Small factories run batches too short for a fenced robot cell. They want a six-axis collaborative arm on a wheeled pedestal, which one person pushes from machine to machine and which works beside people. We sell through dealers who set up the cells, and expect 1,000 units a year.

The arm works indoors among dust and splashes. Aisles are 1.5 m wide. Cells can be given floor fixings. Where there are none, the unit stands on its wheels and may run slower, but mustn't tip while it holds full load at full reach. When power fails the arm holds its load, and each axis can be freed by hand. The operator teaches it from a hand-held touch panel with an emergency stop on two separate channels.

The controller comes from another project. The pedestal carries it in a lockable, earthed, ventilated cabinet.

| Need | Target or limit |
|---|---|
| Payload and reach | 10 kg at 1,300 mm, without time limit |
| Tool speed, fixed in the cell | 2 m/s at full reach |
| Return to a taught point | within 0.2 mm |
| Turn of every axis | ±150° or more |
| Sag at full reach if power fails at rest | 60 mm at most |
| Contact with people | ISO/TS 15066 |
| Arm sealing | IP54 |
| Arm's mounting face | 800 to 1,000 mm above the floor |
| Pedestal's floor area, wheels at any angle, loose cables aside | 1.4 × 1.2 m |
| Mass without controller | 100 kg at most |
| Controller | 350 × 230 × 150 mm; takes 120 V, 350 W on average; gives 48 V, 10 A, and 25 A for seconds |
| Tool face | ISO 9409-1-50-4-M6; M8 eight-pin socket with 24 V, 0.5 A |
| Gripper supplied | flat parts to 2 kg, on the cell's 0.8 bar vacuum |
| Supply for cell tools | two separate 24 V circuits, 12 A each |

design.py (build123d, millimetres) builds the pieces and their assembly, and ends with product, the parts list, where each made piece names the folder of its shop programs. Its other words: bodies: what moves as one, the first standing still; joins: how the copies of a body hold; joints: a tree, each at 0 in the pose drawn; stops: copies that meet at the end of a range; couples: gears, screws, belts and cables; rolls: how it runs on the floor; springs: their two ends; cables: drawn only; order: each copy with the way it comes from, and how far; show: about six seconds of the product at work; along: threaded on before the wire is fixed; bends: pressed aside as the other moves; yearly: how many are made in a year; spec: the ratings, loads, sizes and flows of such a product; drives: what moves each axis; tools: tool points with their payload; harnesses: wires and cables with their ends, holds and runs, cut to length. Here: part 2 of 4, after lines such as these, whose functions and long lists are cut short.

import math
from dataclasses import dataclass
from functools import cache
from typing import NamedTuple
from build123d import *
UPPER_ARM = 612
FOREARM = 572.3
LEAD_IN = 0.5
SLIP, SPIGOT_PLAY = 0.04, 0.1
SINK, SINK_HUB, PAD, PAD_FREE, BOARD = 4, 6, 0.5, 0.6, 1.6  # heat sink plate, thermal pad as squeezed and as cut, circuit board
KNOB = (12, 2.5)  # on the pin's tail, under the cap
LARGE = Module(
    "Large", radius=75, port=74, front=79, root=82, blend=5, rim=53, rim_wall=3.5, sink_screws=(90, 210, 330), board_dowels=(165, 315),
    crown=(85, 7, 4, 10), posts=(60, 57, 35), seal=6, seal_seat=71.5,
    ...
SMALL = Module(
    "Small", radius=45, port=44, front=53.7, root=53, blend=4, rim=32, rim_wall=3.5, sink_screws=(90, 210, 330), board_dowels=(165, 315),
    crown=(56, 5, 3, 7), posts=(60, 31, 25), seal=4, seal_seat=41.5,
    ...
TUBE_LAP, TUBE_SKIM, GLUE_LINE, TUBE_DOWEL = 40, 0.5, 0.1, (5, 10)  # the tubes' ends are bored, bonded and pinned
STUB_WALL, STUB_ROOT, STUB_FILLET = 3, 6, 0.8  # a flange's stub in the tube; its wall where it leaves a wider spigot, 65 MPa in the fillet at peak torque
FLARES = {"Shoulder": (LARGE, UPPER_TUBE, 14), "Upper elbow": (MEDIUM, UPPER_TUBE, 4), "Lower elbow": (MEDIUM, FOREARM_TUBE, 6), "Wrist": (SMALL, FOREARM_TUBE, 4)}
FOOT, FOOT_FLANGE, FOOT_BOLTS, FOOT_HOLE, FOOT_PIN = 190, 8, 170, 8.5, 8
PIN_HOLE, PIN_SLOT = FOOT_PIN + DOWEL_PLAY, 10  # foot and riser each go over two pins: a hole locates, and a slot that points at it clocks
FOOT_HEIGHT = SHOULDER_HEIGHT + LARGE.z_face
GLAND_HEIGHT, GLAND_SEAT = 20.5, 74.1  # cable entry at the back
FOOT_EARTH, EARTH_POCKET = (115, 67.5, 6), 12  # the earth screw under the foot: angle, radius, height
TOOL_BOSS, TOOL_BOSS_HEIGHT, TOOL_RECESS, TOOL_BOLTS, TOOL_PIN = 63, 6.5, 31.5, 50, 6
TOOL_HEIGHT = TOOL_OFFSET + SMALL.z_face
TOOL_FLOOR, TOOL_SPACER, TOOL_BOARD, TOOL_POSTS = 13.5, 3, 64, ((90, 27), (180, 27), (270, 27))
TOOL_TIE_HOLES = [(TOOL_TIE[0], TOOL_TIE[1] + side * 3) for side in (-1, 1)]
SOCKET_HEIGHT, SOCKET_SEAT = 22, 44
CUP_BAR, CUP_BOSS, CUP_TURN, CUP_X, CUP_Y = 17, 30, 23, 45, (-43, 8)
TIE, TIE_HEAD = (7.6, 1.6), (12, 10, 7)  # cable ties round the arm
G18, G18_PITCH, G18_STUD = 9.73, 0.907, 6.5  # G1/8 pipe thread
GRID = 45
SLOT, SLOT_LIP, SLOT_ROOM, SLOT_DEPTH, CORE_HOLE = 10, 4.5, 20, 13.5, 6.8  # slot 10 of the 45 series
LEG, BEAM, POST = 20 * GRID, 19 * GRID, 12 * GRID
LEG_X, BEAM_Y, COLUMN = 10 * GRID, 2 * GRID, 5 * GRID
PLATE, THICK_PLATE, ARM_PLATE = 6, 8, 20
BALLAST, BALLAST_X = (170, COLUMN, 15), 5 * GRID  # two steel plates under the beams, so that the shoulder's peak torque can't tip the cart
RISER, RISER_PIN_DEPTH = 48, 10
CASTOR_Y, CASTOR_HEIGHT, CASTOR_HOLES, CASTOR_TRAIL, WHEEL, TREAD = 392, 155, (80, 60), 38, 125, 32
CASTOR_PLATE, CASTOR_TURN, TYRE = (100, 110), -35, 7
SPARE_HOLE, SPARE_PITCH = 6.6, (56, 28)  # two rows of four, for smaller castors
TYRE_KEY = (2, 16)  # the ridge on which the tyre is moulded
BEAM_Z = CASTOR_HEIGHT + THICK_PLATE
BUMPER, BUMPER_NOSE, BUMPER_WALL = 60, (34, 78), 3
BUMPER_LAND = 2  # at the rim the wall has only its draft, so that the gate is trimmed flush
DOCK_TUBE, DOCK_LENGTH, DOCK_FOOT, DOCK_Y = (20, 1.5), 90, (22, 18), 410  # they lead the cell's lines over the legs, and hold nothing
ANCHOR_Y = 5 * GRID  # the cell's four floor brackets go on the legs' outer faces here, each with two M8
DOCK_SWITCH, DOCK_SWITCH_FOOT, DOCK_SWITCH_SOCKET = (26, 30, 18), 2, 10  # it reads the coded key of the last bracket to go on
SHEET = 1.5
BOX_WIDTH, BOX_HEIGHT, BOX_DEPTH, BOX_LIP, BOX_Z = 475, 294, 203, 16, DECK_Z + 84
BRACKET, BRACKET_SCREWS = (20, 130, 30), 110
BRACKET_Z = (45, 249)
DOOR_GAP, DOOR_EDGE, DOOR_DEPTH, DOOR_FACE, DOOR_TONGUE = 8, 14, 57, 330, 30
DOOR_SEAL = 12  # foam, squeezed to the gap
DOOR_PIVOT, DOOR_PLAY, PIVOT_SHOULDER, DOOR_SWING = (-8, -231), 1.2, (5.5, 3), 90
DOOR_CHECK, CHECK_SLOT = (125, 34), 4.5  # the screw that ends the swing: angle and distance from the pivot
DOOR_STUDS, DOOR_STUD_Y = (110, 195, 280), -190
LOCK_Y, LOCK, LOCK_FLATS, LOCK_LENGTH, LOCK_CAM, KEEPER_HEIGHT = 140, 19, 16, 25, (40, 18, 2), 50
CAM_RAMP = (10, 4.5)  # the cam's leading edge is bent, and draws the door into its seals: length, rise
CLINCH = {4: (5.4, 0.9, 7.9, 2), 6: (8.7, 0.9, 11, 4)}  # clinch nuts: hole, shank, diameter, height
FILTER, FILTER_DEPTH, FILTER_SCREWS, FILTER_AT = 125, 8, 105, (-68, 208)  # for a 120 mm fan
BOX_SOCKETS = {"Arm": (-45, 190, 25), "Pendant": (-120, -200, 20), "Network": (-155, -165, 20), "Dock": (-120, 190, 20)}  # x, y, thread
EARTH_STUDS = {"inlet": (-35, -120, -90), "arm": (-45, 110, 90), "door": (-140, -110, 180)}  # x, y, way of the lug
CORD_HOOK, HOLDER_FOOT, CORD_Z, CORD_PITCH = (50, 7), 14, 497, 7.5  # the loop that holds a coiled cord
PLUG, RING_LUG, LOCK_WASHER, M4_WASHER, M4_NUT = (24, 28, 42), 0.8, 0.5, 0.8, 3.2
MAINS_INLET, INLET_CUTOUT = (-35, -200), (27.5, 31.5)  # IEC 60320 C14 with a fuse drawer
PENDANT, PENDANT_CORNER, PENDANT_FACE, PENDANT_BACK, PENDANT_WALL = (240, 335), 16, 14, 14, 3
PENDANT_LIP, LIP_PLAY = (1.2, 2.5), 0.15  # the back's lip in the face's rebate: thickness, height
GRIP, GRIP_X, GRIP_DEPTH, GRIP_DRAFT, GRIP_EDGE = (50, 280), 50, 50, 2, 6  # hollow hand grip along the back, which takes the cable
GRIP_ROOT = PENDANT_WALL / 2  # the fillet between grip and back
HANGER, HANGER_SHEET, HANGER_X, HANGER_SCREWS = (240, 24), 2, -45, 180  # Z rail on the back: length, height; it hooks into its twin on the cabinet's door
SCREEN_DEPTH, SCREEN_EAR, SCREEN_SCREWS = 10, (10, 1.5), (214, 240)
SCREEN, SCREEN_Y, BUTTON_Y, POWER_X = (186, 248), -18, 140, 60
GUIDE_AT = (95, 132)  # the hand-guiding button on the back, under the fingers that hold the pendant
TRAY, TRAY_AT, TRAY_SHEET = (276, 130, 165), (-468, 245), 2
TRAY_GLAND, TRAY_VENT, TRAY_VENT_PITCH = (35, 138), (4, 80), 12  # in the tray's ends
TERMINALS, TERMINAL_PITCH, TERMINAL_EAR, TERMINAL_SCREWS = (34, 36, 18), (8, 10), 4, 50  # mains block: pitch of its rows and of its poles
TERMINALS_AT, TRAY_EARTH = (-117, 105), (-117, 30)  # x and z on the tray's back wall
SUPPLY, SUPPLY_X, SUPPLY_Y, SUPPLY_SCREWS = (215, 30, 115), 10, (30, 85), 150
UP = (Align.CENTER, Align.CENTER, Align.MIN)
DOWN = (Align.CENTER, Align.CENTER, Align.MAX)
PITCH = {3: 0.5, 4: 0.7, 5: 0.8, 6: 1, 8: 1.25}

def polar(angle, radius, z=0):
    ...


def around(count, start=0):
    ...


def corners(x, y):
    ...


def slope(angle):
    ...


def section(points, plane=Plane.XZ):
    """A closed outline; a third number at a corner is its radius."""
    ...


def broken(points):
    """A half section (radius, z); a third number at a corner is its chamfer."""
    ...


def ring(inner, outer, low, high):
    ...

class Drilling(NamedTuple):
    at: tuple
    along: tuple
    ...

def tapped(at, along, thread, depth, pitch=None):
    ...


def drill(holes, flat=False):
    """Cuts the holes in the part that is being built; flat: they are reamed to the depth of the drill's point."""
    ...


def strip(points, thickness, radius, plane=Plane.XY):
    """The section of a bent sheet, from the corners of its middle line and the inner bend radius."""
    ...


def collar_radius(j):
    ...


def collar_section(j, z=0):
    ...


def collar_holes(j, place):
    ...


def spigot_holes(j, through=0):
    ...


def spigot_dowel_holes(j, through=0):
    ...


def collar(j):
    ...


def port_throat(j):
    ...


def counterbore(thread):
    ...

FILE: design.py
def make_release_knob():
    """It ends the pin's drop; pulled by hand, it frees the joint without power."""
    with BuildPart() as part:
        revolve(section(broken([(1.5, 0), (KNOB[0] / 2, 0, 1.2), (KNOB[0] / 2, KNOB[1], 0.3), (1.5, KNOB[1])])))
    return part.part


def make_standoff(length):
    with BuildPart() as part:
        with BuildSketch():
            RegularPolygon(2.75, 6, major_radius=False)
        extrude(amount=length)
        Cylinder(1.5, 6, align=DOWN)
        with Locations((0, 0, length)):
            Hole(1.5, 8)
    return part.part


# ---------------------------------------------------------------- foot, tubes, tool end
def foot_section():
    j, top = LARGE, FOOT_HEIGHT
    outside = broken([(port_throat(j), 0), (FOOT / 2, 0, LEAD_IN), (FOOT / 2, FOOT_FLANGE, 1.5), (j.radius, FOOT_FLANGE, 1.5), (j.radius, top, 0.8), (collar_radius(j), top)])
    return outside + collar_section(j, top)[2:] + [(j.coupling.spigot, top), (port_throat(j), top)]


def foot_bolts(z=0):
    return [polar(a, FOOT_BOLTS / 2, z) for a in around(4, 45)]


def foot_pins(z=0):
    return [polar(a, FOOT_BOLTS / 2, z) for a in around(2)]


def foot_holes():
    down = (0, 0, -1)
    return [Drilling(at, down, FOOT_HOLE, FOOT_FLANGE + 1) for at in foot_bolts(FOOT_FLANGE)] + [Drilling(foot_pins(FOOT_FLANGE)[0], down, PIN_HOLE, FOOT_FLANGE + 1, reamed=True)]


def pin_slot():
    with BuildSketch() as sketch:
        with Locations(foot_pins()[1]):
            SlotOverall(PIN_SLOT, PIN_HOLE)
    return sketch.sketch


def foot_side_holes():
    return [tapped((0, GLAND_SEAT, GLAND_HEIGHT), (0, -1, 0), 16, 12, 1.5), *collar_holes(LARGE, Pos(0, 0, FOOT_HEIGHT))]


def earth_pocket():
    with BuildSketch() as sketch:
        with Locations(Rot(0, 0, FOOT_EARTH[0]) * Pos(FOOT_EARTH[1] - EARTH_POCKET / 2, 0)):
            SlotCenterToCenter(EARTH_POCKET, EARTH_POCKET)
    return sketch.sketch


def earth_hole():
    return tapped(polar(*FOOT_EARTH), (0, 0, 1), 4, 8.5)


def make_foot():
    with BuildPart() as part:
        revolve(section(foot_section()))
        split(bisect_by=Plane.XY.offset(FOOT_HEIGHT), keep=Keep.BOTTOM)
        add(Pos(0, 0, FOOT_HEIGHT) * collar(LARGE))
        with Locations((0, GLAND_SEAT, FOOT_FLANGE)):  # seat of the cable gland
            Box(60, 10, FOOT_HEIGHT, align=(Align.CENTER, Align.MIN, Align.MIN), mode=Mode.SUBTRACT)
        extrude(earth_pocket(), FOOT_EARTH[2], mode=Mode.SUBTRACT)
        extrude(pin_slot(), FOOT_FLANGE, mode=Mode.SUBTRACT)
        drill([*foot_holes(), *foot_side_holes(), earth_hole()])
    return part.part


def spigot_wall(j):
    return round(j.coupling.screw[1] - (j.coupling.flat - j.coupling.spigot) + 0.6)


def tube_seat(size):
    """Radius of a tube's bored ends."""
    return size[0] / 2 - size[1] + TUBE_SKIM


def lap_holes(radius, z):
    """For the two dowels that set a flange square to the other while the glue cures, and back the glue up."""
    return [Drilling(polar(a, radius, z), polar(a, -1), TUBE_DOWEL[0], 5, reamed=True) for a in around(2)]


def tube_flange_section(end):
    j, (tube, wall), flare = FLARES[end]
    c, stub = j.coupling, tube_seat((tube, wall)) - GLUE_LINE
    seat, bore = c.width + flare, c.spigot - spigot_wall(j)
    inner, root = stub - STUB_WALL, stub - STUB_ROOT
    inside = [(inner, seat + 3), (bore, c.width)] if bore < inner else [(inner, seat + 2 * STUB_ROOT), (root, seat + STUB_ROOT), (root, c.width + 2), (bore, c.width - 2)]
    return broken([(bore, 0, LEAD_IN), (c.spigot - SPIGOT_PLAY / 2, 0, LEAD_IN), (c.spigot - SPIGOT_PLAY / 2, c.width), (j.port, c.width, 0.3), (j.port, c.width + 2), (tube / 2, seat), (stub, seat),
                   (stub, seat + TUBE_LAP, 1), (inner, seat + TUBE_LAP, LEAD_IN), *inside])


def tube_flange_holes(end):
    j, size, flare = FLARES[end]
    through = spigot_wall(j) + 2 * PITCH[j.coupling.screw[0]]
    return spigot_holes(j, through) + spigot_dowel_holes(j, through) + lap_holes(tube_seat(size), j.coupling.width + flare + TUBE_LAP / 2)


def make_tube_flange(end):
    j, size, flare = FLARES[end]
    corner = (tube_seat(size) - GLUE_LINE, j.coupling.width + flare)
    with BuildPart() as part:
        revolve(section([(*p, STUB_FILLET) if p == corner else p for p in tube_flange_section(end)], Plane.YZ))
        drill(tube_flange_holes(end))
    return part.part


def tube_start(end):
    """From a joint's axis to the end of the tube."""
    j, _, flare = FLARES[end]
    return j.root + j.coupling.width + flare


UPPER_LENGTH = UPPER_ARM - tube_start("Shoulder") - tube_start("Upper elbow")
FOREARM_LENGTH = FOREARM - tube_start("Lower elbow") - tube_start("Wrist")


def tube_section(size, length):
    outer, inner, seat, deep = size[0] / 2, size[0] / 2 - size[1], tube_seat(size), TUBE_LAP + 1
    return broken([(seat, 0, STUB_FILLET), (outer, 0), (outer, length), (seat, length, STUB_FILLET), (seat, length - deep), (inner, length - deep), (inner, deep), (seat, deep)])


def tube_holes(size, length):
    return lap_holes(size[0] / 2, TUBE_LAP / 2) + lap_holes(size[0] / 2, length - TUBE_LAP / 2)


def make_arm_tube(size, length):
    with BuildPart() as part:
        revolve(section(tube_section(size, length), Plane.YZ))
        drill(tube_holes(size, length))
    return part.part


def tool_flange_section():
    j, top, outer = SMALL, TOOL_HEIGHT, SOCKET_SEAT + 0.5
    outside = broken([(0, 6), (TOOL_RECESS / 2, 6), (TOOL_RECESS / 2, 0, LEAD_IN), (TOOL_BOSS / 2, 0, LEAD_IN), (TOOL_BOSS / 2, TOOL_BOSS_HEIGHT), (outer, TOOL_BOSS_HEIGHT, 6), (outer, top, LEAD_IN), (collar_radius(j), top)])
    return outside + collar_section(j, top)[2:] + [(j.coupling.spigot, top), (port_throat(j), top), (port_throat(j), TOOL_FLOOR), (0, TOOL_FLOOR)]


def tool_bolts(z=0):
    return [polar(a, TOOL_BOLTS / 2, z) for a in around(4, 45)]


def tool_flange_holes():
    face = [tapped(at, (0, 0, 1), 6, 8.5) for at in tool_bolts()] + [Drilling(polar(0, TOOL_BOLTS / 2), (0, 0, 1), TOOL_PIN, 7, reamed=True)]
    inside = [tapped(polar(*at, TOOL_FLOOR), (0, 0, -1), 3, 6.5) for at in TOOL_POSTS]
    return face + inside + [tapped((SOCKET_SEAT, 0, SOCKET_HEIGHT), (-1, 0, 0), 8, 10.5, 0.5), *collar_holes(SMALL, Pos(0, 0, TOOL_HEIGHT))]


def make_tool_flange():
    with BuildPart() as part:
        revolve(section(tool_flange_section(), Plane.YZ))
        split(bisect_by=Plane.XY.offset(TOOL_HEIGHT), keep=Keep.BOTTOM)
        add(Pos(0, 0, TOOL_HEIGHT) * collar(SMALL))
        with Locations((SOCKET_SEAT, 0, 0)):  # seat of the M8 socket
            Box(2, 30, TOOL_HEIGHT, align=(Align.MIN, Align.CENTER, Align.MIN), mode=Mode.SUBTRACT)
        drill(tool_flange_holes())
    return part.part


def make_tool_board():
    with BuildPart() as part:
        Cylinder(TOOL_BOARD / 2, BOARD, align=UP)
        with Locations(*[polar(*at) for at in TOOL_POSTS]):
            Hole(1.6)
        with Locations(*TOOL_TIE_HOLES):
            Hole(1.5)
    return part.part


def make_tool_socket():
    """M8, eight pins, IEC 61076-2-104."""
    with BuildPart() as part:
        with BuildSketch():
            RegularPolygon(5, 6, major_radius=False)
        extrude(amount=2.5)
        Cylinder(4, 7, align=DOWN)
        Cylinder(4.5, 7, align=UP)
        with Locations((0, 0, 7)):
            Hole(3.5, 4)
    return part.part


HOSE_PORT = (CUP_X, CUP_Y[0] - CUP_BOSS / 2, CUP_BAR / 2)  # the hose goes behind the wrist


def cup_bar_outline():
    (low, high), r, hub = CUP_Y, CUP_BOSS / 2, TOOL_BOSS / 2 + 1.5
    return section([(CUP_X - r, low - r, 5), (CUP_X + r, low - r, 8), (CUP_X + r, low + r, 14), (CUP_X + 4, (low + high) / 2, 7), (CUP_X + r, high - r, 14), (CUP_X + r, high + r, 14),
                    (r, hub, 20), (-hub, hub, hub - 1), (-hub, -hub, hub - 1), (CUP_X - r, -hub, 10)], Plane.XY)


def cup_bar_holes():
    """Two ports for the cups, and the vacuum passage that joins them to the fitting."""
    cups = [tapped((CUP_X, y, 0), (0, 0, 1), G18, G18_STUD + 1.5, G18_PITCH) for y in CUP_Y]
    return [tapped(HOSE_PORT, (0, 1, 0), G18, G18_STUD + 1.5, G18_PITCH), *cups, Drilling(HOSE_PORT, (0, 1, 0), 5, CUP_Y[1] - HOSE_PORT[1] - 2)]


def cup_bar_bolts():
    places = [(a, 6.6) for a in around(4, 45)] + [(0, TOOL_PIN + 0.1)]
    return [Drilling(polar(a - CUP_TURN, TOOL_BOLTS / 2), (0, 0, 1), d, CUP_BAR + 0.5) for a, d in places]


def make_cup_bar():
    with BuildPart() as part:
        extrude(cup_bar_outline(), CUP_BAR)
        drill(cup_bar_bolts())
        for hole in cup_bar_holes():
            drill([hole])
    return part.part


def make_cup_fitting():
    with BuildPart() as part:
        with BuildSketch():
            RegularPolygon(7, 6, major_radius=False)
        extrude(amount=-5)
        Cylinder(G18 / 2, G18_STUD, align=UP)
        Cylinder(4, 11, align=DOWN)
        Hole(1.75)
    return part.part


def make_suction_cup():
    folds, pitch = 4, 9.5
    outside = [(6, -5), (6, -8)]
    for k in range(folds):
        outside += [(15, -11 - k * pitch), (15, -13 - k * pitch), (10, -17 - k * pitch)]
    outside.append((15, -13 - folds * pitch))
    with BuildPart() as part:
        revolve(section(outside + [(r - 2, z) for r, z in reversed(outside)]))
    return part.part


def make_hose_fitting():
    with BuildPart() as part:
        with BuildSketch():
            RegularPolygon(7, 6, major_radius=False)
        extrude(amount=5)
        Cylinder(6.8, 18, align=UP)
        Cylinder(G18 / 2, G18_STUD, align=DOWN)
        Hole(2.5)
    return part.part


def make_cable_tie(bundle, tail):
    """Drawn tight round that diameter; the tail stands out of the head at +x."""
    (width, thickness), r = TIE, bundle / 2
    with BuildPart() as part:
        revolve(section(ring(r, r + thickness, -width / 2, width / 2), Plane.YZ))
        with Locations((r + 0.3, 0)):
            Box(TIE_HEAD[2], *TIE_HEAD[:2], align=(Align.MIN, Align.CENTER, Align.CENTER))
            Box(TIE_HEAD[2] + tail, thickness, width, align=(Align.MIN, Align.CENTER, Align.CENTER))
    return part.part


# ---------------------------------------------------------------- cart
def profile_outline(cells):
    """The rim and the voids of a slotted profile, 45 deep and so many cells wide."""
    half, rim = GRID / 2, []
    middles = [(k - (cells - 1) / 2) * GRID for k in range(cells)]
    flank = [(SLOT / 2, 0), (SLOT / 2, SLOT_LIP), (SLOT_ROOM / 2, SLOT_LIP), (SLOT_ROOM / 2, SLOT_DEPTH - 3.7), (SLOT_ROOM / 2 - 3.7, SLOT_DEPTH)]
    slot = [(-u, v) for u, v in flank] + flank[::-1]
    for side in range(4):
        reach, out, slots = (cells * half, half, middles) if side % 2 == 0 else (half, cells * half, [0])
        edge = [(1.5 - reach, -out), *[(m + u, v - out) for m in slots for u, v in slot], (reach - 1.5, -out), (reach - 0.4, 0.4 - out)]
        for _ in range(side):
            edge = [(-y, x) for x, y in edge]
        rim += edge
    voids = [[(x + u, y + v) for u, v in ring(-4, 4, -4, 4)] for x, y in corners(cells * GRID - 12.5, GRID - 12.5)]
    if cells == 2:
        right = [(10.3, -20.3), (10.3, -9.5), (13.5, -6.3), (13.5, 6.3), (10.3, 9.5), (10.3, 20.3)]
        voids.append(right + [(-x, -y) for x, y in right])
    return rim, voids, middles


def profile_threads(length, ends):
    return [tapped((x, 0, end * length), (0, 0, 1 - 2 * end), 8, 20) for end in ends for x in (-GRID / 2, GRID / 2)]


def make_profile(cells, length, ends=()):
    rim, voids, middles = profile_outline(cells)
    with BuildPart() as part:
        with BuildSketch():
            add(section(rim, Plane.XY))
            add([section(void, Plane.XY) for void in voids], mode=Mode.SUBTRACT)
            with Locations(*[(x, 0) for x in middles]):
                Circle(CORE_HOLE / 2, mode=Mode.SUBTRACT)
        extrude(amount=length)
        for hole in profile_threads(length, ends):
            with Locations(hole.at):
                Cylinder(hole.thread / 2, 2 * hole.thread_depth, mode=Mode.SUBTRACT)
    return part.part


PROFILES = {"Leg": (2, LEG, (0, 1)), "Beam": (2, BEAM, ()), "Front post": (2, POST, ()), "Side post": (2, POST + 2 * GRID, (0,)), "Top block": (1, 2 * GRID, ())}
GUSSET_HOLES = [(0, 0), (-GRID, 0), (-2 * GRID, 0), (0, -GRID), (0, -2 * GRID)]
TEE_HOLES = [((k - 2.5) * GRID, GRID / 2) for k in range(6)] + [(x, (k + 1.5) * GRID) for k in range(3) for x in (-GRID / 2, GRID / 2)]
COLUMN_HOLES = corners(GRID, 2 * BEAM_Y) + corners(2 * BEAM_Y, GRID)
BALLAST_HOLES = corners(2 * GRID, 2 * BEAM_Y)
CASTOR_SCREWS = [(0, -30), (0, 30)]


def bolted_plate(outline, holes, thickness):
    with BuildPart() as part:
        extrude(section([(*p, 5) for p in outline], Plane.XY), thickness, dir=(0, 0, 1))
        with Locations(*holes):
            Hole(4.5)
    return part.part


def make_gusset():
    near, far = GRID / 2, -2.5 * GRID
    return bolted_plate([(near, near), (far, near), (far, -near), (-near, far), (near, far)], GUSSET_HOLES, PLATE)


def make_slotted_gusset():
    with BuildPart() as part:
        add(make_gusset())
        with BuildSketch():
            SlotArc(Edge.make_circle(1.5 * GRID, start_angle=203, end_angle=247), 9)
        extrude(amount=PLATE, mode=Mode.SUBTRACT)
    return part.part


def make_tee_plate():
    right = [(3 * GRID, 0), (3 * GRID, 52), (GRID, 4 * GRID)]
    return bolted_plate(right + [(-x, y) for x, y in reversed(right)], TEE_HOLES, PLATE)


def make_post_plate():
    return bolted_plate(ring(-GRID, GRID, -GRID, GRID), corners(GRID, GRID), PLATE)


def make_ballast_plate():
    x, y, thickness = BALLAST
    return bolted_plate(ring(-x / 2, x / 2, -y / 2, y / 2), BALLAST_HOLES, thickness)


def make_floor_plate():  # carries the side posts
    return bolted_plate(ring(-COLUMN / 2, COLUMN / 2, -COLUMN / 2, COLUMN / 2), COLUMN_HOLES, THICK_PLATE)


def make_castor_plate():
    x, y = CASTOR_PLATE
    with BuildPart() as part:
        add(bolted_plate(ring(-x / 2, x / 2, -y / 2, y / 2), corners(*CASTOR_HOLES), THICK_PLATE))
        with Locations(*[(*at, THICK_PLATE) for at in CASTOR_SCREWS]):
            CounterSinkHole(4.5, 9, counter_sink_angle=90)
        with GridLocations(*SPARE_PITCH, 2, 4):
            Hole(SPARE_HOLE / 2)
    return part.part


def dowel_holes(z, way):
    return [Drilling(at, (0, 0, way), FOOT_PIN, 13, reamed=True) for at in foot_pins(z)]


def arm_plate_holes():
    return [tapped(at, (0, 0, -1), 8, ARM_PLATE + 2.5) for at in foot_bolts(ARM_PLATE)] + dowel_holes(ARM_PLATE, -1)


def make_arm_plate():
    with BuildPart() as part:
        add(bolted_plate(ring(-COLUMN / 2, COLUMN / 2, -COLUMN / 2, COLUMN / 2), COLUMN_HOLES, ARM_PLATE))
        with Locations(*[(*at, THICK_PLATE) for at in COLUMN_HOLES]):
            Cylinder(counterbore(8) / 2, ARM_PLATE, align=UP, mode=Mode.SUBTRACT)
        drill(arm_plate_holes())
    return part.part


def riser_section():
    return broken([(r, z, LEAD_IN) for r, z in ring(FOOT_BOLTS - FOOT / 2, FOOT / 2, 0, RISER)])


def riser_holes():
    return [Drilling(at, (0, 0, -1), FOOT_HOLE, RISER + 1) for at in foot_bolts(RISER)] + dowel_holes(RISER, -1)


def riser_pin_hole():
    return Drilling(foot_pins()[0], (0, 0, 1), PIN_HOLE, RISER_PIN_DEPTH, reamed=True)


def make_riser():
    with BuildPart() as part:
        revolve(section(riser_section()))
        extrude(pin_slot(), RISER_PIN_DEPTH, mode=Mode.SUBTRACT)
        drill([*riser_holes(), riser_pin_hole()])
    return part.part


def bumper_body(wall=0):
    rim = (GRID, 2 * GRID)
    with BuildPart() as part:
        for (x, y), z, inset in ((rim, 0, wall), (rim, BUMPER_LAND, wall + BUMPER_LAND * slope(1)), (BUMPER_NOSE, BUMPER - wall, wall)):
            with BuildSketch(Plane.XY.offset(z)):
                RectangleRounded(y - 2 * inset, x - 2 * inset, 4.5 - inset)
        loft(ruled=True)
    return part.part


def bumper_wells(wall=0):
    with BuildPart() as well:
        foot = [(0, 0), (8.3 + wall, 0)] if wall else [(0, 0), (4.5, 0), (4.5, BUMPER_WALL), (8.3, BUMPER_WALL)]
        revolve(section([*foot, (9.5 + wall, BUMPER - wall / 2), (0, BUMPER - wall / 2)]))
    return [Pos(x, 0, 0) * well.part for x in (-GRID / 2, GRID / 2)]


def make_bumper():
    with BuildPart() as part:
        add(bumper_body())
        add(bumper_body(BUMPER_WALL), mode=Mode.SUBTRACT)
        add(bumper_wells(2.4))
        add(bumper_wells(), mode=Mode.SUBTRACT)
    return part.part


def dock_tube_holes():
    side, at = DOCK_TUBE[0], (0, DOCK_TUBE[0] / 2, 15)
    return [Drilling(at, (0, -1, 0), 9, side + 1), Drilling(at, (0, -1, 0), 14.5, 3)]


def make_docking_tube():
    side, wall = DOCK_TUBE
    with BuildPart() as part:
        with BuildSketch():
            RectangleRounded(side, side, 2)
            RectangleRounded(side - 2 * wall, side - 2 * wall, 2 - wall, mode=Mode.SUBTRACT)
        extrude(amount=DOCK_LENGTH)
        for hole in dock_tube_holes():
            drill([hole])
    return part.part


def make_dock_switch():
    with BuildPart() as part:
        with BuildSketch():
            RectangleRounded(GRID + 20, DOCK_SWITCH[1], 3)
            with GridLocations(GRID, 0, 2, 1):
                Circle(4.5, mode=Mode.SUBTRACT)
        extrude(amount=DOCK_SWITCH_FOOT)
        Box(*DOCK_SWITCH, align=UP)
        Cylinder(6, DOCK_SWITCH[2] + DOCK_SWITCH_SOCKET, align=UP)
    return part.part


def make_castor_top():
    with BuildPart() as part:
        with BuildSketch():
            RectangleRounded(100, 85, 7.5)
            with Locations(*corners(*CASTOR_HOLES)):
                Circle(4.5, mode=Mode.SUBTRACT)
        extrude(amount=-3)
        revolve(section([(0, -3), (23, -3), (29.5, -7.9), (6, -7.9), (6, -15.6), (9, -15.6), (6, -18.6), (0, -18.6)]))  # ball race and king pin
    return part.part


AXLE, PEDAL_PIVOT = (-CASTOR_TRAIL, 0, WHEEL / 2 - CASTOR_HEIGHT), (-63, 0, -22)


def make_castor_fork():
    x, _, z = AXLE
    with BuildPart() as part:
        extrude(strip([(-23.25, z - 15), (-23.25, -14.25), (23.25, -14.25), (23.25, z - 15)], 2.5, 4, Plane.YZ), 70, both=True)
        extrude(section([(32, -12), (32, -24), (x + 8, z - 14, 10), (x - 14, z - 14, 10), (-70, -24), (-67, -12)]), 30, both=True, mode=Mode.INTERSECT)
        revolve(section([(0, -13), (32, -13), (29.5, -8), (0, -8)]))  # ball race
        extrude(strip([(28, -14.25), (36, -14.25), (40, -34), (62, -38)], 2.5, 2.5, Plane.XZ), 15, both=True)  # nose
        Cylinder(6.1, 32, mode=Mode.SUBTRACT)
        with Locations(Location(AXLE, (90, 0, 0))):
            Cylinder(5, 64)
        for side in (-1, 1):  # bolt head and nut
            with BuildSketch(Plane((x, side * 24.5, z), (1, 0, 0), (0, side, 0))):
                RegularPolygon(8, 6, major_radius=False)
            extrude(amount=6.5)
        with Locations(Location(PEDAL_PIVOT, (90, 0, 0))):
            Cylinder(2.5, 51)
            with Locations((0, 0, -25.5), (0, 0, 25.5)):  # rivet heads
                Cylinder(4.5, 2)
    return part.part


def make_castor_pedal():
    x, _, z = PEDAL_PIVOT
    with BuildPart() as part:
        extrude(section([(x + 4, z + 4), (x + 4, z - 4), (x - 30, z - 6), (x - 60, z - 14), (x - 63, z - 9), (x - 45, z + 2), (x - 25, z + 4)]), 18, both=True)
        with Locations(*[Location((x - 45 - 18 * share, 0, z + 2 - 11 * share), (90, 0, 0)) for share in (0.2, 0.5, 0.8)]):  # ribs of the tread
            Cylinder(1.5, 30)
        with Locations(Location(PEDAL_PIVOT, (90, 0, 0))):
            Cylinder(2.55, 51, mode=Mode.SUBTRACT)
        with Locations((x - 20, 0, z), (x - 38, 0, z)):
            Cylinder(3.5, 30, mode=Mode.SUBTRACT)
    return part.part


def tyre_seat():
    rim, (high, wide) = WHEEL / 2 - TYRE, TYRE_KEY
    side = [(rim, TREAD / 2), (rim, wide / 2), (rim + high, wide / 2)]
    return side + [(r, -z) for r, z in reversed(side)]


def make_castor_wheel():
    side = [(5.05, 21.8), (11, 21.8), (11, 6), (WHEEL / 2 - 18, 6), (WHEEL / 2 - 14, TREAD / 2)]
    with BuildPart() as part:
        revolve(section(side + tyre_seat() + [(r, -z) for r, z in reversed(side)]))
    return part.part


def make_castor_tyre():
    with BuildPart() as part:
        revolve(section([*tyre_seat(), (WHEEL / 2, -TREAD / 2, 5), (WHEEL / 2, TREAD / 2, 5)]))
    return part.part


# ---------------------------------------------------------------- control box: the cabinet, without the controller and its fan
BEND = 2
BOX_SIDE = (BOX_WIDTH - SHEET) / 2
BOX_LINE = [(SHEET / 2 - BOX_DEPTH, BOX_LIP - BOX_SIDE), (SHEET / 2 - BOX_DEPTH, -BOX_SIDE), (-SHEET / 2, -BOX_SIDE)]
BOX_LINE += [(x, -y) for x, y in reversed(BOX_LINE)]
DOOR_LINE = [(0, BOX_SIDE), (-DOOR_EDGE, BOX_SIDE), (SHEET / 2 - DOOR_DEPTH, DOOR_FACE / 2)]
DOOR_LINE += [(x, -y) for x, y in reversed(DOOR_LINE)]
VENTS = [Location((FILTER_AT[0], side * BOX_WIDTH / 2, FILTER_AT[1]), (-90 * side, 0, 0)) for side in (-1, 1)]
DOOR_X, DOOR_HEIGHT, TONGUE_SIDE = -BOX_DEPTH - DOOR_GAP, BOX_HEIGHT - 2 * (SHEET + DOOR_PLAY), BOX_SIDE - BOX_LIP - 3
CHECK_SCREW = tuple(Vector(DOOR_PIVOT) + Vector(polar(*DOOR_CHECK)))[:2]
DOOR_LOCK = Plane((-DOOR_DEPTH, LOCK_Y, DOOR_HEIGHT / 2), (0, 1, 0), (-1, 0, 0)).location
DOOR_HANGER = Plane((-DOOR_DEPTH, 0, DOOR_HEIGHT - 20), (0, 0, 1), (1, 0, 0)).location
KEEPER_X, KEEPER_Y = (DOOR_GAP + 1.5 * SHEET, LOCK_LENGTH - DOOR_DEPTH - SHEET / 2), LOCK_Y + LOCK_CAM[0] + 6
KEEPER_LINE = [(KEEPER_X[0], BOX_SIDE - 5), (KEEPER_X[0], KEEPER_Y), (KEEPER_X[1], KEEPER_Y), (KEEPER_X[1], KEEPER_Y - 18)]
BOX_NUTS = [Location((-SHEET, y, z), (0, -90, 0)) for z in BRACKET_Z for y in (-BRACKET_SCREWS / 2, BRACKET_SCREWS / 2)]


def make_box_shell():
    with BuildPart() as part:
        extrude(strip(BOX_LINE, SHEET, BEND), BOX_HEIGHT, dir=(0, 0, 1))
        with Locations(*VENTS):
            Cylinder(56, 4, mode=Mode.SUBTRACT)
            with Locations(*corners(FILTER_SCREWS, FILTER_SCREWS)):
                Cylinder(CLINCH[4][0] / 2, 4, mode=Mode.SUBTRACT)
        with Locations(*BOX_NUTS):
            Cylinder(CLINCH[6][0] / 2, 6, mode=Mode.SUBTRACT)
        with Locations(*[(0, 0, z) for z in BRACKET_Z]):  # it hangs on the brackets' pegs while its screws go in
            Cylinder(4.5, 6, rotation=(0, 90, 0), mode=Mode.SUBTRACT)
    return part.part


def box_plate(ear):
    """Top or floor, with an ear for the door's pivot; ear: its inner corner, from the door's edge."""
    side, corner = BOX_WIDTH / 2, BEND + SHEET
    outline = [(0, -side, corner), (0, side, corner), (-BOX_DEPTH, side, corner), (-BOX_DEPTH, ear[1], 1), (DOOR_X + ear[0], ear[1], 3), (DOOR_X - DOOR_EDGE, -side, 3)]
    with BuildPart() as part:
        extrude(section(outline, Plane.XY), SHEET, dir=(0, 0, 1))
        with Locations((DOOR_X, 0)), Locations(DOOR_PIVOT):
            Hole(PIVOT_SHOULDER[0] / 2 + 0.1)
    return part.part


def make_box_top():
    return box_plate((-DOOR_EDGE, DOOR_PIVOT[1] + 8))


def make_box_floor():
    with BuildPart() as part:
        add(box_plate((-42, -190)))
        for x, y, d in BOX_SOCKETS.values():
            with Locations((x, y)):
                Hole(d / 2 + 0.1)
        with Locations(*[at[:2] for at in EARTH_STUDS.values()]):
            Hole(2.25)
        with Locations((DOOR_X, 0)), Locations(CHECK_SCREW):
            Hole(CLINCH[4][0] / 2)
        with Locations(MAINS_INLET):
            Box(*INLET_CUTOUT, 4 * SHEET, mode=Mode.SUBTRACT)
    return part.part


def door_studs():
    a, b = map(Vector, DOOR_LINE[3:5])
    along = (b - a).normalized()
    at = a + along * (DOOR_STUD_Y - a.Y) / along.Y
    return [Plane(at + (0, 0, z), (0, 0, -1), (along.Y, -along.X, 0)).offset(SHEET / 2).location for z in DOOR_STUDS]


def lock_outline(play=0):
    with BuildSketch() as sketch:
        Circle((LOCK + play) / 2)
        Rectangle(LOCK_FLATS + play, 2 * LOCK, mode=Mode.INTERSECT)
    return sketch.sketch


def make_door():
    with BuildPart() as part:
        extrude(strip(DOOR_LINE, SHEET, BEND), DOOR_HEIGHT, dir=(0, 0, 1))
        extrude(DOOR_LOCK * lock_outline(0.3), 2 * SHEET, both=True, mode=Mode.SUBTRACT)
        with Locations(*door_studs(), *[DOOR_HANGER * Pos(at) for at in HANGER_HOLES]):
            Cylinder(2.25, 4 * SHEET, mode=Mode.SUBTRACT)
    return part.part


def make_door_end():
    side = [(DOOR_TONGUE, TONGUE_SIDE, 3), (0, TONGUE_SIDE, 1), (0, BOX_WIDTH / 2), (-DOOR_EDGE - 0.4, BOX_WIDTH / 2, 3), (-DOOR_DEPTH, DOOR_FACE / 2 + 0.2, 3)]
    with BuildPart() as part:
        extrude(section(side + [(p[0], -p[1], *p[2:]) for p in reversed(side)], Plane.XY), SHEET, dir=(0, 0, 1))
        with Locations(DOOR_PIVOT):
            Hole(CLINCH[4][0] / 2)
    return part.part


def make_door_sill():
    """The lower end; its curved slot runs on the check screw."""
    angle, radius = DOOR_CHECK
    play = math.degrees((CHECK_SLOT - 4) / 2 / radius)
    with BuildPart() as part:
        add(make_door_end())
        with BuildSketch(), Locations(DOOR_PIVOT):
            SlotArc(Edge.make_circle(radius, start_angle=angle - DOOR_SWING + play, end_angle=angle), CHECK_SLOT)
        extrude(amount=SHEET, mode=Mode.SUBTRACT)
    return part.part


def make_door_keeper():
    with BuildPart() as part:
        extrude(strip(KEEPER_LINE, SHEET, BEND), KEEPER_HEIGHT, dir=(0, 0, 1))
    return part.part


def make_door_lock():
    with BuildPart() as part:
        extrude(lock_outline(), -LOCK_LENGTH)
        Cone(11.5, 10, 4, align=UP)
        Hole(6.05)
    return part.part


def make_lock_cam():
    (reach, width, thickness), z = LOCK_CAM, -LOCK_LENGTH - 0.05
    face = [(width / 2, z), (-6.5, z), (-6.5 - CAM_RAMP[0], z - CAM_RAMP[1])]
    with BuildPart() as part:
        extrude(section(face + [(y, z - thickness) for y, z in reversed(face)], Plane.YZ.offset(-width / 2)), reach + width / 2, dir=(1, 0, 0))
        with Locations((0, 0, 4)):
            Cylinder(6, LOCK_LENGTH + 5, align=DOWN)
            Box(2, 7, 20, mode=Mode.SUBTRACT)  # keyway
    return part.part

def make_pivot_screw():
    shoulder, length = PIVOT_SHOULDER
    with BuildPart() as part:
        revolve(section([(0, -length - 6), (2, -length - 6), (2, -length), (shoulder / 2, -length), (shoulder / 2, 0), (4.25, 0), (4.25, 2.4), (0, 2.4)]))
        with Locations((0, 0, 2.4)):
            Box(10, 1.2, 2.4, mode=Mode.SUBTRACT)
    return part.part


def make_door_seal(length):
    with BuildPart() as part:
        Box(DOOR_SEAL, DOOR_SEAL, length, align=UP)
    return part.part


def bracket_holes():
    """For the screws into the post, those into the cabinet, and the peg."""
    top, down = BRACKET[0], (0, 0, -1)
    return [Drilling((side * span / 2, 0, top), down, d, top + 1) for span, d in ((GRID, 9), (BRACKET_SCREWS, 6.6)) for side in (-1, 1)] + [Drilling((0, 0, top), down, 8, 13, reamed=True)]


def make_box_bracket():
    with BuildPart() as part:
        Box(*BRACKET[1:], BRACKET[0], align=UP)
        drill(bracket_holes())
        with Locations((0, 0, THICK_PLATE)), GridLocations(GRID, 0, 2, 1):
            Cylinder(counterbore(8) / 2, BRACKET[0], align=UP, mode=Mode.SUBTRACT)
    return part.part


def make_filter():
    with BuildPart() as part:
        with BuildSketch():
            RectangleRounded(FILTER, FILTER, 8)
            with Locations(*corners(FILTER_SCREWS, FILTER_SCREWS)):
                Circle(2.25, mode=Mode.SUBTRACT)
            for radius in (55, 41, 27):
                Circle(radius, mode=Mode.SUBTRACT)
                Circle(radius - 10)
            with PolarLocations(0, 2, 45, 180):
                Rectangle(FILTER, 4)
        extrude(amount=FILTER_DEPTH)
        Cylinder(56, 4, align=UP)  # the mat
    return part.part


def make_panel_socket(name):
    r = BOX_SOCKETS[name][2] / 2
    with BuildPart() as part:
        revolve(section([(0, -14), (r, -14), (r, 0), (r + 3, 0), (r + 3, 3), (r + 1.5, 3), (r + 1.5, 14), (r - 0.5, 14), (r - 0.5, 2), (r - 2.5, 2), (r - 2.5, 14), (0, 14)]))
    return part.part


def make_mains_inlet():
    with BuildPart() as part:
        Box(31, 35, 3, align=UP)
        Box(INLET_CUTOUT[0] - 0.2, INLET_CUTOUT[1] - 0.2, 18, align=DOWN)
        with Locations((0, 0, -SHEET - 0.05)):  # snap wings
            Box(INLET_CUTOUT[0] + 1, 8, 3, align=DOWN)
        with Locations((0, 0, 3)):
            Box(24.5, 16.5, 17, align=DOWN, mode=Mode.SUBTRACT)
        with Locations((-7, -2), (0, 2), (7, -2)):
            Box(2, 4, 15, align=DOWN)
    return part.part


def make_cord_holder(wide, high):
    with BuildPart() as part:
        with BuildSketch(Plane.YZ):
            with Locations((-HOLDER_FOOT - wide / 2, high / 2 + 2)):
                SlotOverall(max(wide, high) + 4, min(wide, high) + 4, 90 * (high > wide))
                SlotOverall(max(wide, high), min(wide, high), 90 * (high > wide), mode=Mode.SUBTRACT)
        extrude(amount=4, both=True)
        with Locations((0, 9)):
            Box(16, 9 + HOLDER_FOOT + wide / 2 + 5, 2, align=(Align.CENTER, Align.MAX, Align.MIN))
        Hole(4.25)
    return part.part


def make_mains_plug():
    """NEMA 5-15P; the cord leaves it at the origin."""
    with BuildPart() as part:
        with BuildSketch(Plane.XY.offset(PLUG[2])):
            RectangleRounded(*PLUG[:2], 4)
        extrude(amount=-26)
        Cone(5, 7, PLUG[2] - 26, align=UP)
        with Locations((-5, -6.35, PLUG[2]), (-5, 6.35, PLUG[2])):
            Box(6.4, 1.5, 17, align=UP)
        with Locations((6.9, 0, PLUG[2])):
            Cylinder(2.4, 21, align=UP)
    return part.part


# ---------------------------------------------------------------- pendant; its shells part at z = 0
PENDANT_SCREWS = [Rot(0, 0, turn) * Pos(x, PENDANT[1] / 2 - 13) for turn in (0, 180) for x in (-90, -30, 30, 90)]
PENDANT_SCREWS += [Rot(0, 0, turn) * Pos(x, PENDANT[0] / 2 - 13) for turn in (90, 270) for x in (-80, 0, 80)]
SCREEN_EARS = [Pos(x, SCREEN_Y + y, PENDANT_FACE - PENDANT_WALL - SCREEN_DEPTH) for x, y in corners(*SCREEN_SCREWS)]
PENDANT_GLAND = Drilling((GRIP_X + GRIP[0] / 2 + 1, 30, -29), (-1, 0, 0), 20.6, 7)
HANGER_LINE = [(-20, -HANGER_SHEET / 2), (0, -HANGER_SHEET / 2), (0, HANGER_SHEET / 2 - HANGER[1]), (16, HANGER_SHEET / 2 - HANGER[1])]
HANGER_HOLES = [(-12, side * HANGER_SCREWS / 2) for side in (-1, 1)]
SCREEN_SOCKET = (30, 30)


def tapered(low, high, size, inset, corner, edge=0):
    """A rounded block from one plane to another, drawn in toward the second."""
    with BuildPart() as part:
        for plane, less in ((low, 0), (high, inset)):
            with BuildSketch(plane):
                RectangleRounded(size[0] - 2 * less, size[1] - 2 * less, corner - min(less, corner / 2))
        loft(ruled=True)
        if edge:
            fillet([e for e in part.edges() if all(abs(high.to_local_coords(e @ t).Z) < 0.01 for t in (0, 1))], edge)
    return part.part


def pendant_face_body(wall=0):
    return tapered(Plane.XY, Plane.XY.offset(PENDANT_FACE - wall), [v - 2 * wall for v in PENDANT], 0.6, PENDANT_CORNER - wall, 4 - wall)


def pendant_rim(inset, height, draft=1):
    """The outline so far inside the seam, from the parting to that height."""
    return tapered(Plane.XY, Plane.XY.offset(height), [v - 2 * inset for v in PENDANT], abs(height) * slope(draft), PENDANT_CORNER - inset)


def pendant_face_room():
    with BuildPart() as part:
        add(pendant_face_body(PENDANT_WALL))
        add(pendant_rim(PENDANT_WALL - PENDANT_LIP[0] - LIP_PLAY, PENDANT_LIP[1] + 2 * LIP_PLAY))
    return part.part


def pendant_lip():
    with BuildPart() as part:
        add(pendant_rim(PENDANT_WALL - PENDANT_LIP[0], PENDANT_LIP[1]))
        add(pendant_rim(PENDANT_WALL, PENDANT_LIP[1], -1), mode=Mode.SUBTRACT)
    return part.part


def pendant_back_body(wall=0):
    skirt = PENDANT_LIP[1]
    inset = wall + skirt * slope(1)
    with BuildPart() as part:
        add(pendant_rim(wall, -skirt))
        add(tapered(Plane.XY.offset(-skirt), Plane.XY.offset(wall - PENDANT_BACK), [v - 2 * inset for v in PENDANT], 4 - wall / 3, PENDANT_CORNER - inset, 4 - wall))
        add(Pos(GRIP_X, 0) * tapered(Plane.XY, Plane.XY.offset(wall - GRIP_DEPTH), [v - 2 * wall for v in GRIP], (GRIP_DEPTH - wall) * slope(GRIP_DRAFT), 20 - wall, GRIP_EDGE - wall))
        back = part.faces().filter_by(Plane.XY).sort_by(Axis.Z)[1]
        fillet(back.inner_wires()[0].edges(), GRIP_ROOT + wall)
    return part.part


def pendant_base():
    """The plane that touches the grip's inner edge and the hanger's bend."""
    bend = BEND + HANGER_SHEET
    hanger = Vector(HANGER_X + BEND + HANGER_SHEET / 2, 0, bend - PENDANT_BACK - HANGER[1])
    grip = Vector(GRIP_X - GRIP[0] / 2 + (GRIP_DEPTH - GRIP_EDGE) * slope(GRIP_DRAFT) + GRIP_EDGE, 0, GRIP_EDGE - GRIP_DEPTH)
    along = (grip - hanger).normalized().rotate(Axis.Y, math.degrees(math.asin((GRIP_EDGE - bend) / (grip - hanger).length)))
    up = along.rotate(Axis.Y, -90)
    return Plane(up * (grip.dot(up) - GRIP_EDGE), along, up)


def pendant_bosses(points, places):
    with BuildPart() as boss:
        revolve(section(points))
    return [Pos(at.position.X, at.position.Y) * boss.part for at in places]


def pendant_face_bosses():
    """For the screws of the back, and for those of the screen."""
    top, bosses = PENDANT_FACE - 2, []
    for low, places in ((0, PENDANT_SCREWS), (SCREEN_EARS[0].position.Z + SCREEN_EAR[1], SCREEN_EARS)):
        bosses += pendant_bosses([(1.15, low), (2.9, low), (3.1, top), (0, top), (0, top - 0.5), (1.03, top - 0.5)], places)
    return bosses


def pendant_notches(width, top):
    """The screws' wells are open to the edge."""
    with BuildPart() as notch:
        with BuildSketch(Plane.XY.offset(top)), Locations((0, 10)):
            SlotCenterToCenter(20, width, 90)
        extrude(amount=-PENDANT_BACK - top, taper=-1.5)
    return [at * notch.part for at in PENDANT_SCREWS]


def pendant_back_bosses():
    return pendant_notches(12, 0)


def pendant_back_wells():
    floor = [(8.1, *GUIDE_AT), *[(2.25, HANGER_X + x, y) for x, y in HANGER_HOLES]]
    holes = [Solid.make_cylinder(r, PENDANT_WALL, Plane((x, y, -PENDANT_BACK))) for r, x, y in floor]
    return [*pendant_bosses(ring(0, 1.6, -PENDANT_WALL, 0), PENDANT_SCREWS), *pendant_notches(8, -PENDANT_WALL), *holes]


def gland_seat(wall):
    """The outer or inner face of the grip's wall, where the cable comes in."""
    _, y, z = PENDANT_GLAND.at
    outer = Plane((GRIP_X + GRIP[0] / 2 + z * slope(GRIP_DRAFT), y, z), (0, 1, 0), (1, 0, -slope(GRIP_DRAFT)))
    return outer.offset(-wall).location


def pendant_windows():
    with BuildPart() as part:
        with BuildSketch(Plane.XY.offset(PENDANT_FACE)):
            with Locations((0, SCREEN_Y)):
                RectangleRounded(*SCREEN, 3)
            with Locations((0, BUTTON_Y), (POWER_X, BUTTON_Y)):
                Circle(8.1)
        extrude(amount=-PENDANT_WALL)
    return part.part.solids()


def make_pendant_face():
    with BuildPart() as part:
        add(pendant_face_body())
        add(pendant_face_room(), mode=Mode.SUBTRACT)
        add(pendant_face_bosses())
        add(pendant_windows(), mode=Mode.SUBTRACT)
    return part.part


def make_pendant_back():
    with BuildPart() as room:
        add(pendant_back_body(PENDANT_WALL))
        add(pendant_back_bosses(), mode=Mode.SUBTRACT)
    with BuildPart() as part:
        add(pendant_back_body())
        add(room.part, mode=Mode.SUBTRACT)
        add(pendant_lip())
        add(pendant_back_wells(), mode=Mode.SUBTRACT)
        drill([PENDANT_GLAND])
    return part.part


def make_pendant_hanger():
    with BuildPart() as part:
        extrude(strip(HANGER_LINE, HANGER_SHEET, BEND, Plane.XZ), HANGER[0] / 2, both=True)
        with Locations(*HANGER_HOLES):
            Cylinder(2.25, 4 * HANGER_SHEET, mode=Mode.SUBTRACT)
    return part.part


def make_touch_screen():
    with BuildPart() as part:
        Box(SCREEN[0] + 18, SCREEN[1] + 14, SCREEN_DEPTH, align=DOWN)
        with BuildSketch(Plane.XY.offset(-SCREEN_DEPTH)), Locations(*corners(*SCREEN_SCREWS)):  # the ears of its frame
            Rectangle(SCREEN_EAR[0] + 1, SCREEN_EAR[0])
            Circle(1.6, mode=Mode.SUBTRACT)
        extrude(amount=SCREEN_EAR[1])
        with BuildSketch():
            RectangleRounded(SCREEN[0] - 0.8, SCREEN[1] - 0.8, 3)
        extrude(amount=1.5)
        with Locations((SCREEN_SOCKET[0] - 25, SCREEN_SOCKET[1] - SCREEN_Y)):  # its controller
            Box(50, 60, 2 * SCREEN_DEPTH, align=DOWN)
    return part.part


def make_button(head):
    """A 16 mm panel switch with a mushroom head of that diameter, or a flat one."""
    top = [(10, 0), (10, 5), (6.5, 5), (6.5, 10), (head / 2, 10, 1), (head / 2, 22, 6), (0, 22)] if head else [(9.5, 0), (9, 2), (0, 2)]
    with BuildPart() as part:
        revolve(section([(0, -18), (8, -18), (8, 0), *top]))
    return part.part


# ---------------------------------------------------------------- auxiliary supply on the rear left leg
TRAY_LINE = [(0, 14), (0, TRAY_SHEET / 2), (TRAY[1], TRAY_SHEET / 2), (TRAY[1], TRAY[2])]
GUARD_LINE = [(TRAY[1] + TRAY_SHEET, TRAY[2] - 30), (TRAY[1] + TRAY_SHEET, TRAY[2] + 5), (-TRAY_SHEET, TRAY[2] + 5), (-TRAY_SHEET, 6)]
TRAY_BOLTS = [(-LEG_X - TRAY_AT[0], y) for y in (57, 113)]
SUPPLY_HOLES = [(SUPPLY_X + x, y) for y in SUPPLY_Y for x in (-SUPPLY_SCREWS / 2, SUPPLY_SCREWS / 2)]
SPARE_HOLES = [(x, 10) for x in (-128, -30, 30, 128)]
GUARD_SCREWS = [Location((x, TRAY[1] + TRAY_SHEET / 2, TRAY[2] - 18), (-90, 0, 0)) for x in (-100, 100)]
TERMINAL_SEAT, TRAY_STUD = [Location((x, TRAY[1] - TRAY_SHEET / 2, z), (90, 0, 0)) for x, z in (TERMINALS_AT, TRAY_EARTH)]
TERMINAL_HOLES = [Pos(0, side * TERMINAL_SCREWS / 2) for side in (-1, 1)]


def make_supply_tray():
    with BuildPart() as part:
        extrude(strip(TRAY_LINE, TRAY_SHEET, BEND, Plane.YZ), TRAY[0] / 2, both=True)
        with Locations(*TRAY_BOLTS):
            Cylinder(4.5, 10, mode=Mode.SUBTRACT)
        with Locations(*SUPPLY_HOLES, *SPARE_HOLES):
            Cylinder(2.25, 10, mode=Mode.SUBTRACT)
        with Locations(*GUARD_SCREWS):
            Cylinder(CLINCH[4][0] / 2, 10, mode=Mode.SUBTRACT)
        with Locations(TRAY_STUD, *[TERMINAL_SEAT * at for at in TERMINAL_HOLES]):
            Cylinder(2.25, 10, mode=Mode.SUBTRACT)
    return part.part


def make_tray_end():
    """Its slots let the supplies' air through, but no finger."""
    front, back = TRAY_SHEET / 2, TRAY[1] - TRAY_SHEET / 2
    with BuildPart() as part:
        with BuildSketch():
            add(section([(*p, BEND + 0.5) for p in ring(front, back, TRAY_SHEET, TRAY[2])], Plane.XY))
            with Locations(TRAY_GLAND):
                Circle(10.1, mode=Mode.SUBTRACT)
            with Locations((TRAY[1] / 2, 65)), GridLocations(TRAY_VENT_PITCH, 0, 9, 1):
                SlotOverall(*TRAY_VENT[::-1], 90, mode=Mode.SUBTRACT)
        extrude(amount=TRAY_SHEET)
    return part.part


def make_supply_guard():
    with BuildPart() as part:
        extrude(strip(GUARD_LINE, TRAY_SHEET, 2 * BEND, Plane.YZ), TRAY[0] / 2, both=True)
        with Locations(*GUARD_SCREWS):
            Cylinder(2.25, 10, mode=Mode.SUBTRACT)
    return part.part


def make_terminal_block():
    with BuildPart() as part:
        with BuildSketch():
            SlotCenterToCenter(TERMINAL_SCREWS, 12, 90)
            with Locations(*TERMINAL_HOLES):
                Circle(2.25, mode=Mode.SUBTRACT)
        extrude(amount=TERMINAL_EAR)
        Box(*TERMINALS, align=UP)
        with Locations((0, 0, TERMINALS[2])), GridLocations(*TERMINAL_PITCH, 4, 3):
            Hole(2.25, 3)
    return part.part


def make_supply():
    with BuildPart() as part:
        Box(*SUPPLY, align=UP)
        with Locations((-SUPPLY[0] / 2, -SUPPLY[1] / 2, SUPPLY[2] / 2)):  # the terminals' step
            Box(30, 24, SUPPLY[2] - 8, mode=Mode.SUBTRACT)
        with Locations(*[(-SUPPLY[0] / 2 + 7.5, -5, 19 + 9.5 * k) for k in range(9)]):  # barriers between the terminals
            Box(15, 8, 1.2)
        with Locations((-SUPPLY_SCREWS / 2, 0), (SUPPLY_SCREWS / 2, 0)):
            Cylinder(2, 12, mode=Mode.SUBTRACT)
    return part.part


# ---------------------------------------------------------------- standard parts
CAP_HEADS = {3: (5.5, 3, 2.5), 4: (7, 4, 3), 5: (8.5, 5, 4), 6: (10, 6, 5), 8: (13, 8, 6)}  # ISO 4762: diameter, height, key
BUTTON_HEADS = {3: (5.7, 1.65, 2), 4: (7.6, 2.2, 2.5), 8: (14, 4.4, 5)}  # ISO 7380
HEX_HEADS = {3: (5.5, 2), 4: (7, 2.8), 6: (10, 4)}  # ISO 4017: across flats, height


def socket_screw(d, length, head, key):
    top = head[-1][1]
    with BuildPart() as part:
        revolve(section([(0, -length), (0.38 * d, -length), (d / 2, 0.12 * d - length), *head, (0, top)]))
        with BuildSketch(Plane.XY.offset(top)):
            RegularPolygon(key / 2, 6, major_radius=False)
        extrude(amount=-0.4 * d, mode=Mode.SUBTRACT)
    return part.part


def make_cap_screw(d, length):
    across, high, key = CAP_HEADS[d]
    return socket_screw(d, length, [(d / 2, 0), (across / 2, 0), (across / 2, high)], key)


def make_button_screw(d, length):
    across, high, key = BUTTON_HEADS[d]
    return socket_screw(d, length, [(d / 2, 0), (across / 2, 0), (across / 2, 0.2 * high), (0.4 * across, 0.7 * high), (0.24 * across, high)], key)


def make_set_screw():
    return socket_screw(3, 4, [(1.5, 0)], 1.5)


def make_countersunk_screw():
    return socket_screw(8, 20, [(4, -4.96), (8.96, 0)], 5)


def make_hex_screw(d, length):
    with BuildPart() as part:
        with BuildSketch():
            RegularPolygon(HEX_HEADS[d][0] / 2, 6, major_radius=False)
        extrude(amount=HEX_HEADS[d][1])
        Cylinder(d / 2, length, align=DOWN)
    return part.part


def make_nut(d, flats, high):
    with BuildPart() as part:
        with BuildSketch():
            RegularPolygon(flats / 2, 6, major_radius=False)
            Circle(d / 2, mode=Mode.SUBTRACT)
        extrude(amount=high)
    return part.part


def make_slot_nut():
    side = [(4.85, 3), (4.85, 0), (7.5, 0), (7.5, -5), (5, -7.5)]
    with BuildPart() as part:
        extrude(section(side + [(-y, z) for y, z in reversed(side)], Plane.YZ), 11, both=True)
        with Locations((7.5, 0, -7.5)):  # the sprung ball that keeps it in place in an upright slot
            Cone(1, 2, SLOT_DEPTH - SLOT_LIP - 7.55, align=DOWN)
        Hole(4)
    return part.part


def make_clinch_nut(d):
    hole, shank, across, high = CLINCH[d]
    with BuildPart() as part:
        revolve(section([(d / 2, -shank), (hole / 2, -shank), (hole / 2, 0), (across / 2, 0), (across / 2, high), (d / 2, high)]))
    return part.part


def make_dowel(d, length):
    with BuildPart() as part:
        revolve(section(broken([(0, 0), (d / 2, 0, d / 10), (d / 2, length, d / 10), (0, length)])))
    return part.part


def make_gland(d, flats, cable):
    with BuildPart() as part:
        with BuildSketch():
            RegularPolygon(flats / 2, 6, major_radius=False)
        extrude(amount=3.5)
        revolve(section([(0, -8), (d / 2, -8), (d / 2, 5.5), (d / 2 + 2.6, 5.5), (d / 2 + 2.6, 19), (d / 2 - 0.4, 25), (0, 25)]))
        Hole(cable / 2)
    return part.part


def make_tapping_screw():
    with BuildPart() as part:
        revolve(section([(0, -9.5), (0.3, -9.5), (1.45, -7.2), (1.45, 0), (2.75, 0), (2.75, 1.4), (1.8, 2.4), (0, 2.4)]))
        with Locations((0, 0, 2.4)), PolarLocations(0, 2, 0, 180):
            Box(2.8, 0.6, 2.4, mode=Mode.SUBTRACT)
    return part.part


# ---------------------------------------------------------------- where each copy goes, and in which order
# The screws of gears, screw rings, standoffs, encoder hubs and castors go in with medium thread locker, the pipe threads with sealant.
# The gears' screws are of class 10.9, drawn to 8.5, 5.3 and 3 kN: at a friction of 0.15 the output flanges hold 765, 490 and 194 N m.
PLACES, BODIES, JOINS, JOINTS, ORDER = {}, {"cart": []}, [], [], []
COUPLES, DRIVES, SPRINGS, STOPS = [], [], [], []
LUGS = {}  # earth points: the washer under the lug, and its face, on which the wire leaves along x
FLIP = Rot(180, 0, 0)
ABOVE, BELOW = (0, 0, 1), (0, 0, -1)


def point(frame, at=(0, 0, 0)):
    return [round(v, 3) for v in (frame * Pos(*at)).position]


def heading(frame, way=ABOVE):
    return [round(v, 6) for v in (frame * Pos(*way)).position - frame.position]


def lifted(frame, z):
    return frame * Pos(0, 0, z)


def put(steps, piece, places, body="cart", way=ABOVE, travel=40):
    """Places copies of a piece, which come in along their own way; gives the copy's name, or a list for a list."""
    names, ways = [], {}
    for place in places if isinstance(places, list) else [places]:
        PLACES.setdefault(piece, []).append(place)
        names.append(f"{piece}-{len(PLACES[piece])}")
        ways.setdefault(tuple(heading(place, way)), []).append(names[-1])
    BODIES.setdefault(body, []).extend(names)
    for source, some in ways.items():
        steps.append({"put": some, "from": source, "travel": travel} if steps else {"put": some})
    return names if isinstance(places, list) else names[0]


def put_group(steps, name, inner, source, travel):
    move = {"from": source, "travel": travel} if steps else {}
    steps += [{"group": name, "steps": inner}, {"put": ["@" + name], **move}]


def join(how, *copies):
    JOINS.extend([copies[0], other, how] for other in copies[1:])


def hinge(name, on, moves, frame, **more):
    JOINTS.append({"name": name, "type": "hinge", "on": on, "moves": moves, "at": point(frame), "axis": heading(frame), **more})


def put_bearing(steps, b, place, bodies, seats, way, travel):
    rings = [put([], f"Bearing {b.code} {side}", place, body) for side, body in zip(("inner", "outer"), bodies)]
    steps.append({"put": rings, "from": heading(place, way), "travel": travel})
    for one, seat in zip(rings, seats):
        if seat:
            join("press", one, seat)
    return rings


MEMBERS = []


def put_profile(piece, place, source, travel=60):
    """A profile goes in with its slot nuts already in it."""
    steps = []
    name = put(steps, piece, place)
    MEMBERS.append((place, *PROFILES[piece][:2], steps))
    put_group(ORDER, name.replace("-", " ").lower(), steps, source, travel)
    return name


def bolt(face, holes, grip, screw):
    """Screws through what lies on a profile's face, each into a slot nut."""
    for hole in holes:
        at = face * Pos(*hole, -SLOT_LIP)
        for place, cells, length, steps in MEMBERS:
            x, y, z = (place.inverse() * at).position
            if abs(x) < cells * GRID / 2 and abs(y) < GRID / 2 and 0 < z < length:
                groove = heading(place, ABOVE if z > length / 2 else BELOW)
                nut = put([], "Slot nut", Plane(at.position, groove, heading(face)).location)
                steps.append({"put": [nut], "from": groove, "travel": round(min(z, length - z)) + 15})
                steps[1:] = sorted(steps[1:], key=lambda step: -step["travel"])
    return put(ORDER, screw, [face * Pos(*hole, grip) for hole in holes])


def put_plate(piece, face, holes, thickness=PLATE):
    name = put(ORDER, piece, face)
    bolt(face, holes, thickness, "Button screw M8x16" if thickness == PLATE else "Button screw M8x20")
    return name


DOCK_SEAT = Plane((GRID / 2 - LEG_X, ANCHOR_Y, BEAM_Z + GRID / 2), (0, 1, 0), (1, 0, 0)).location
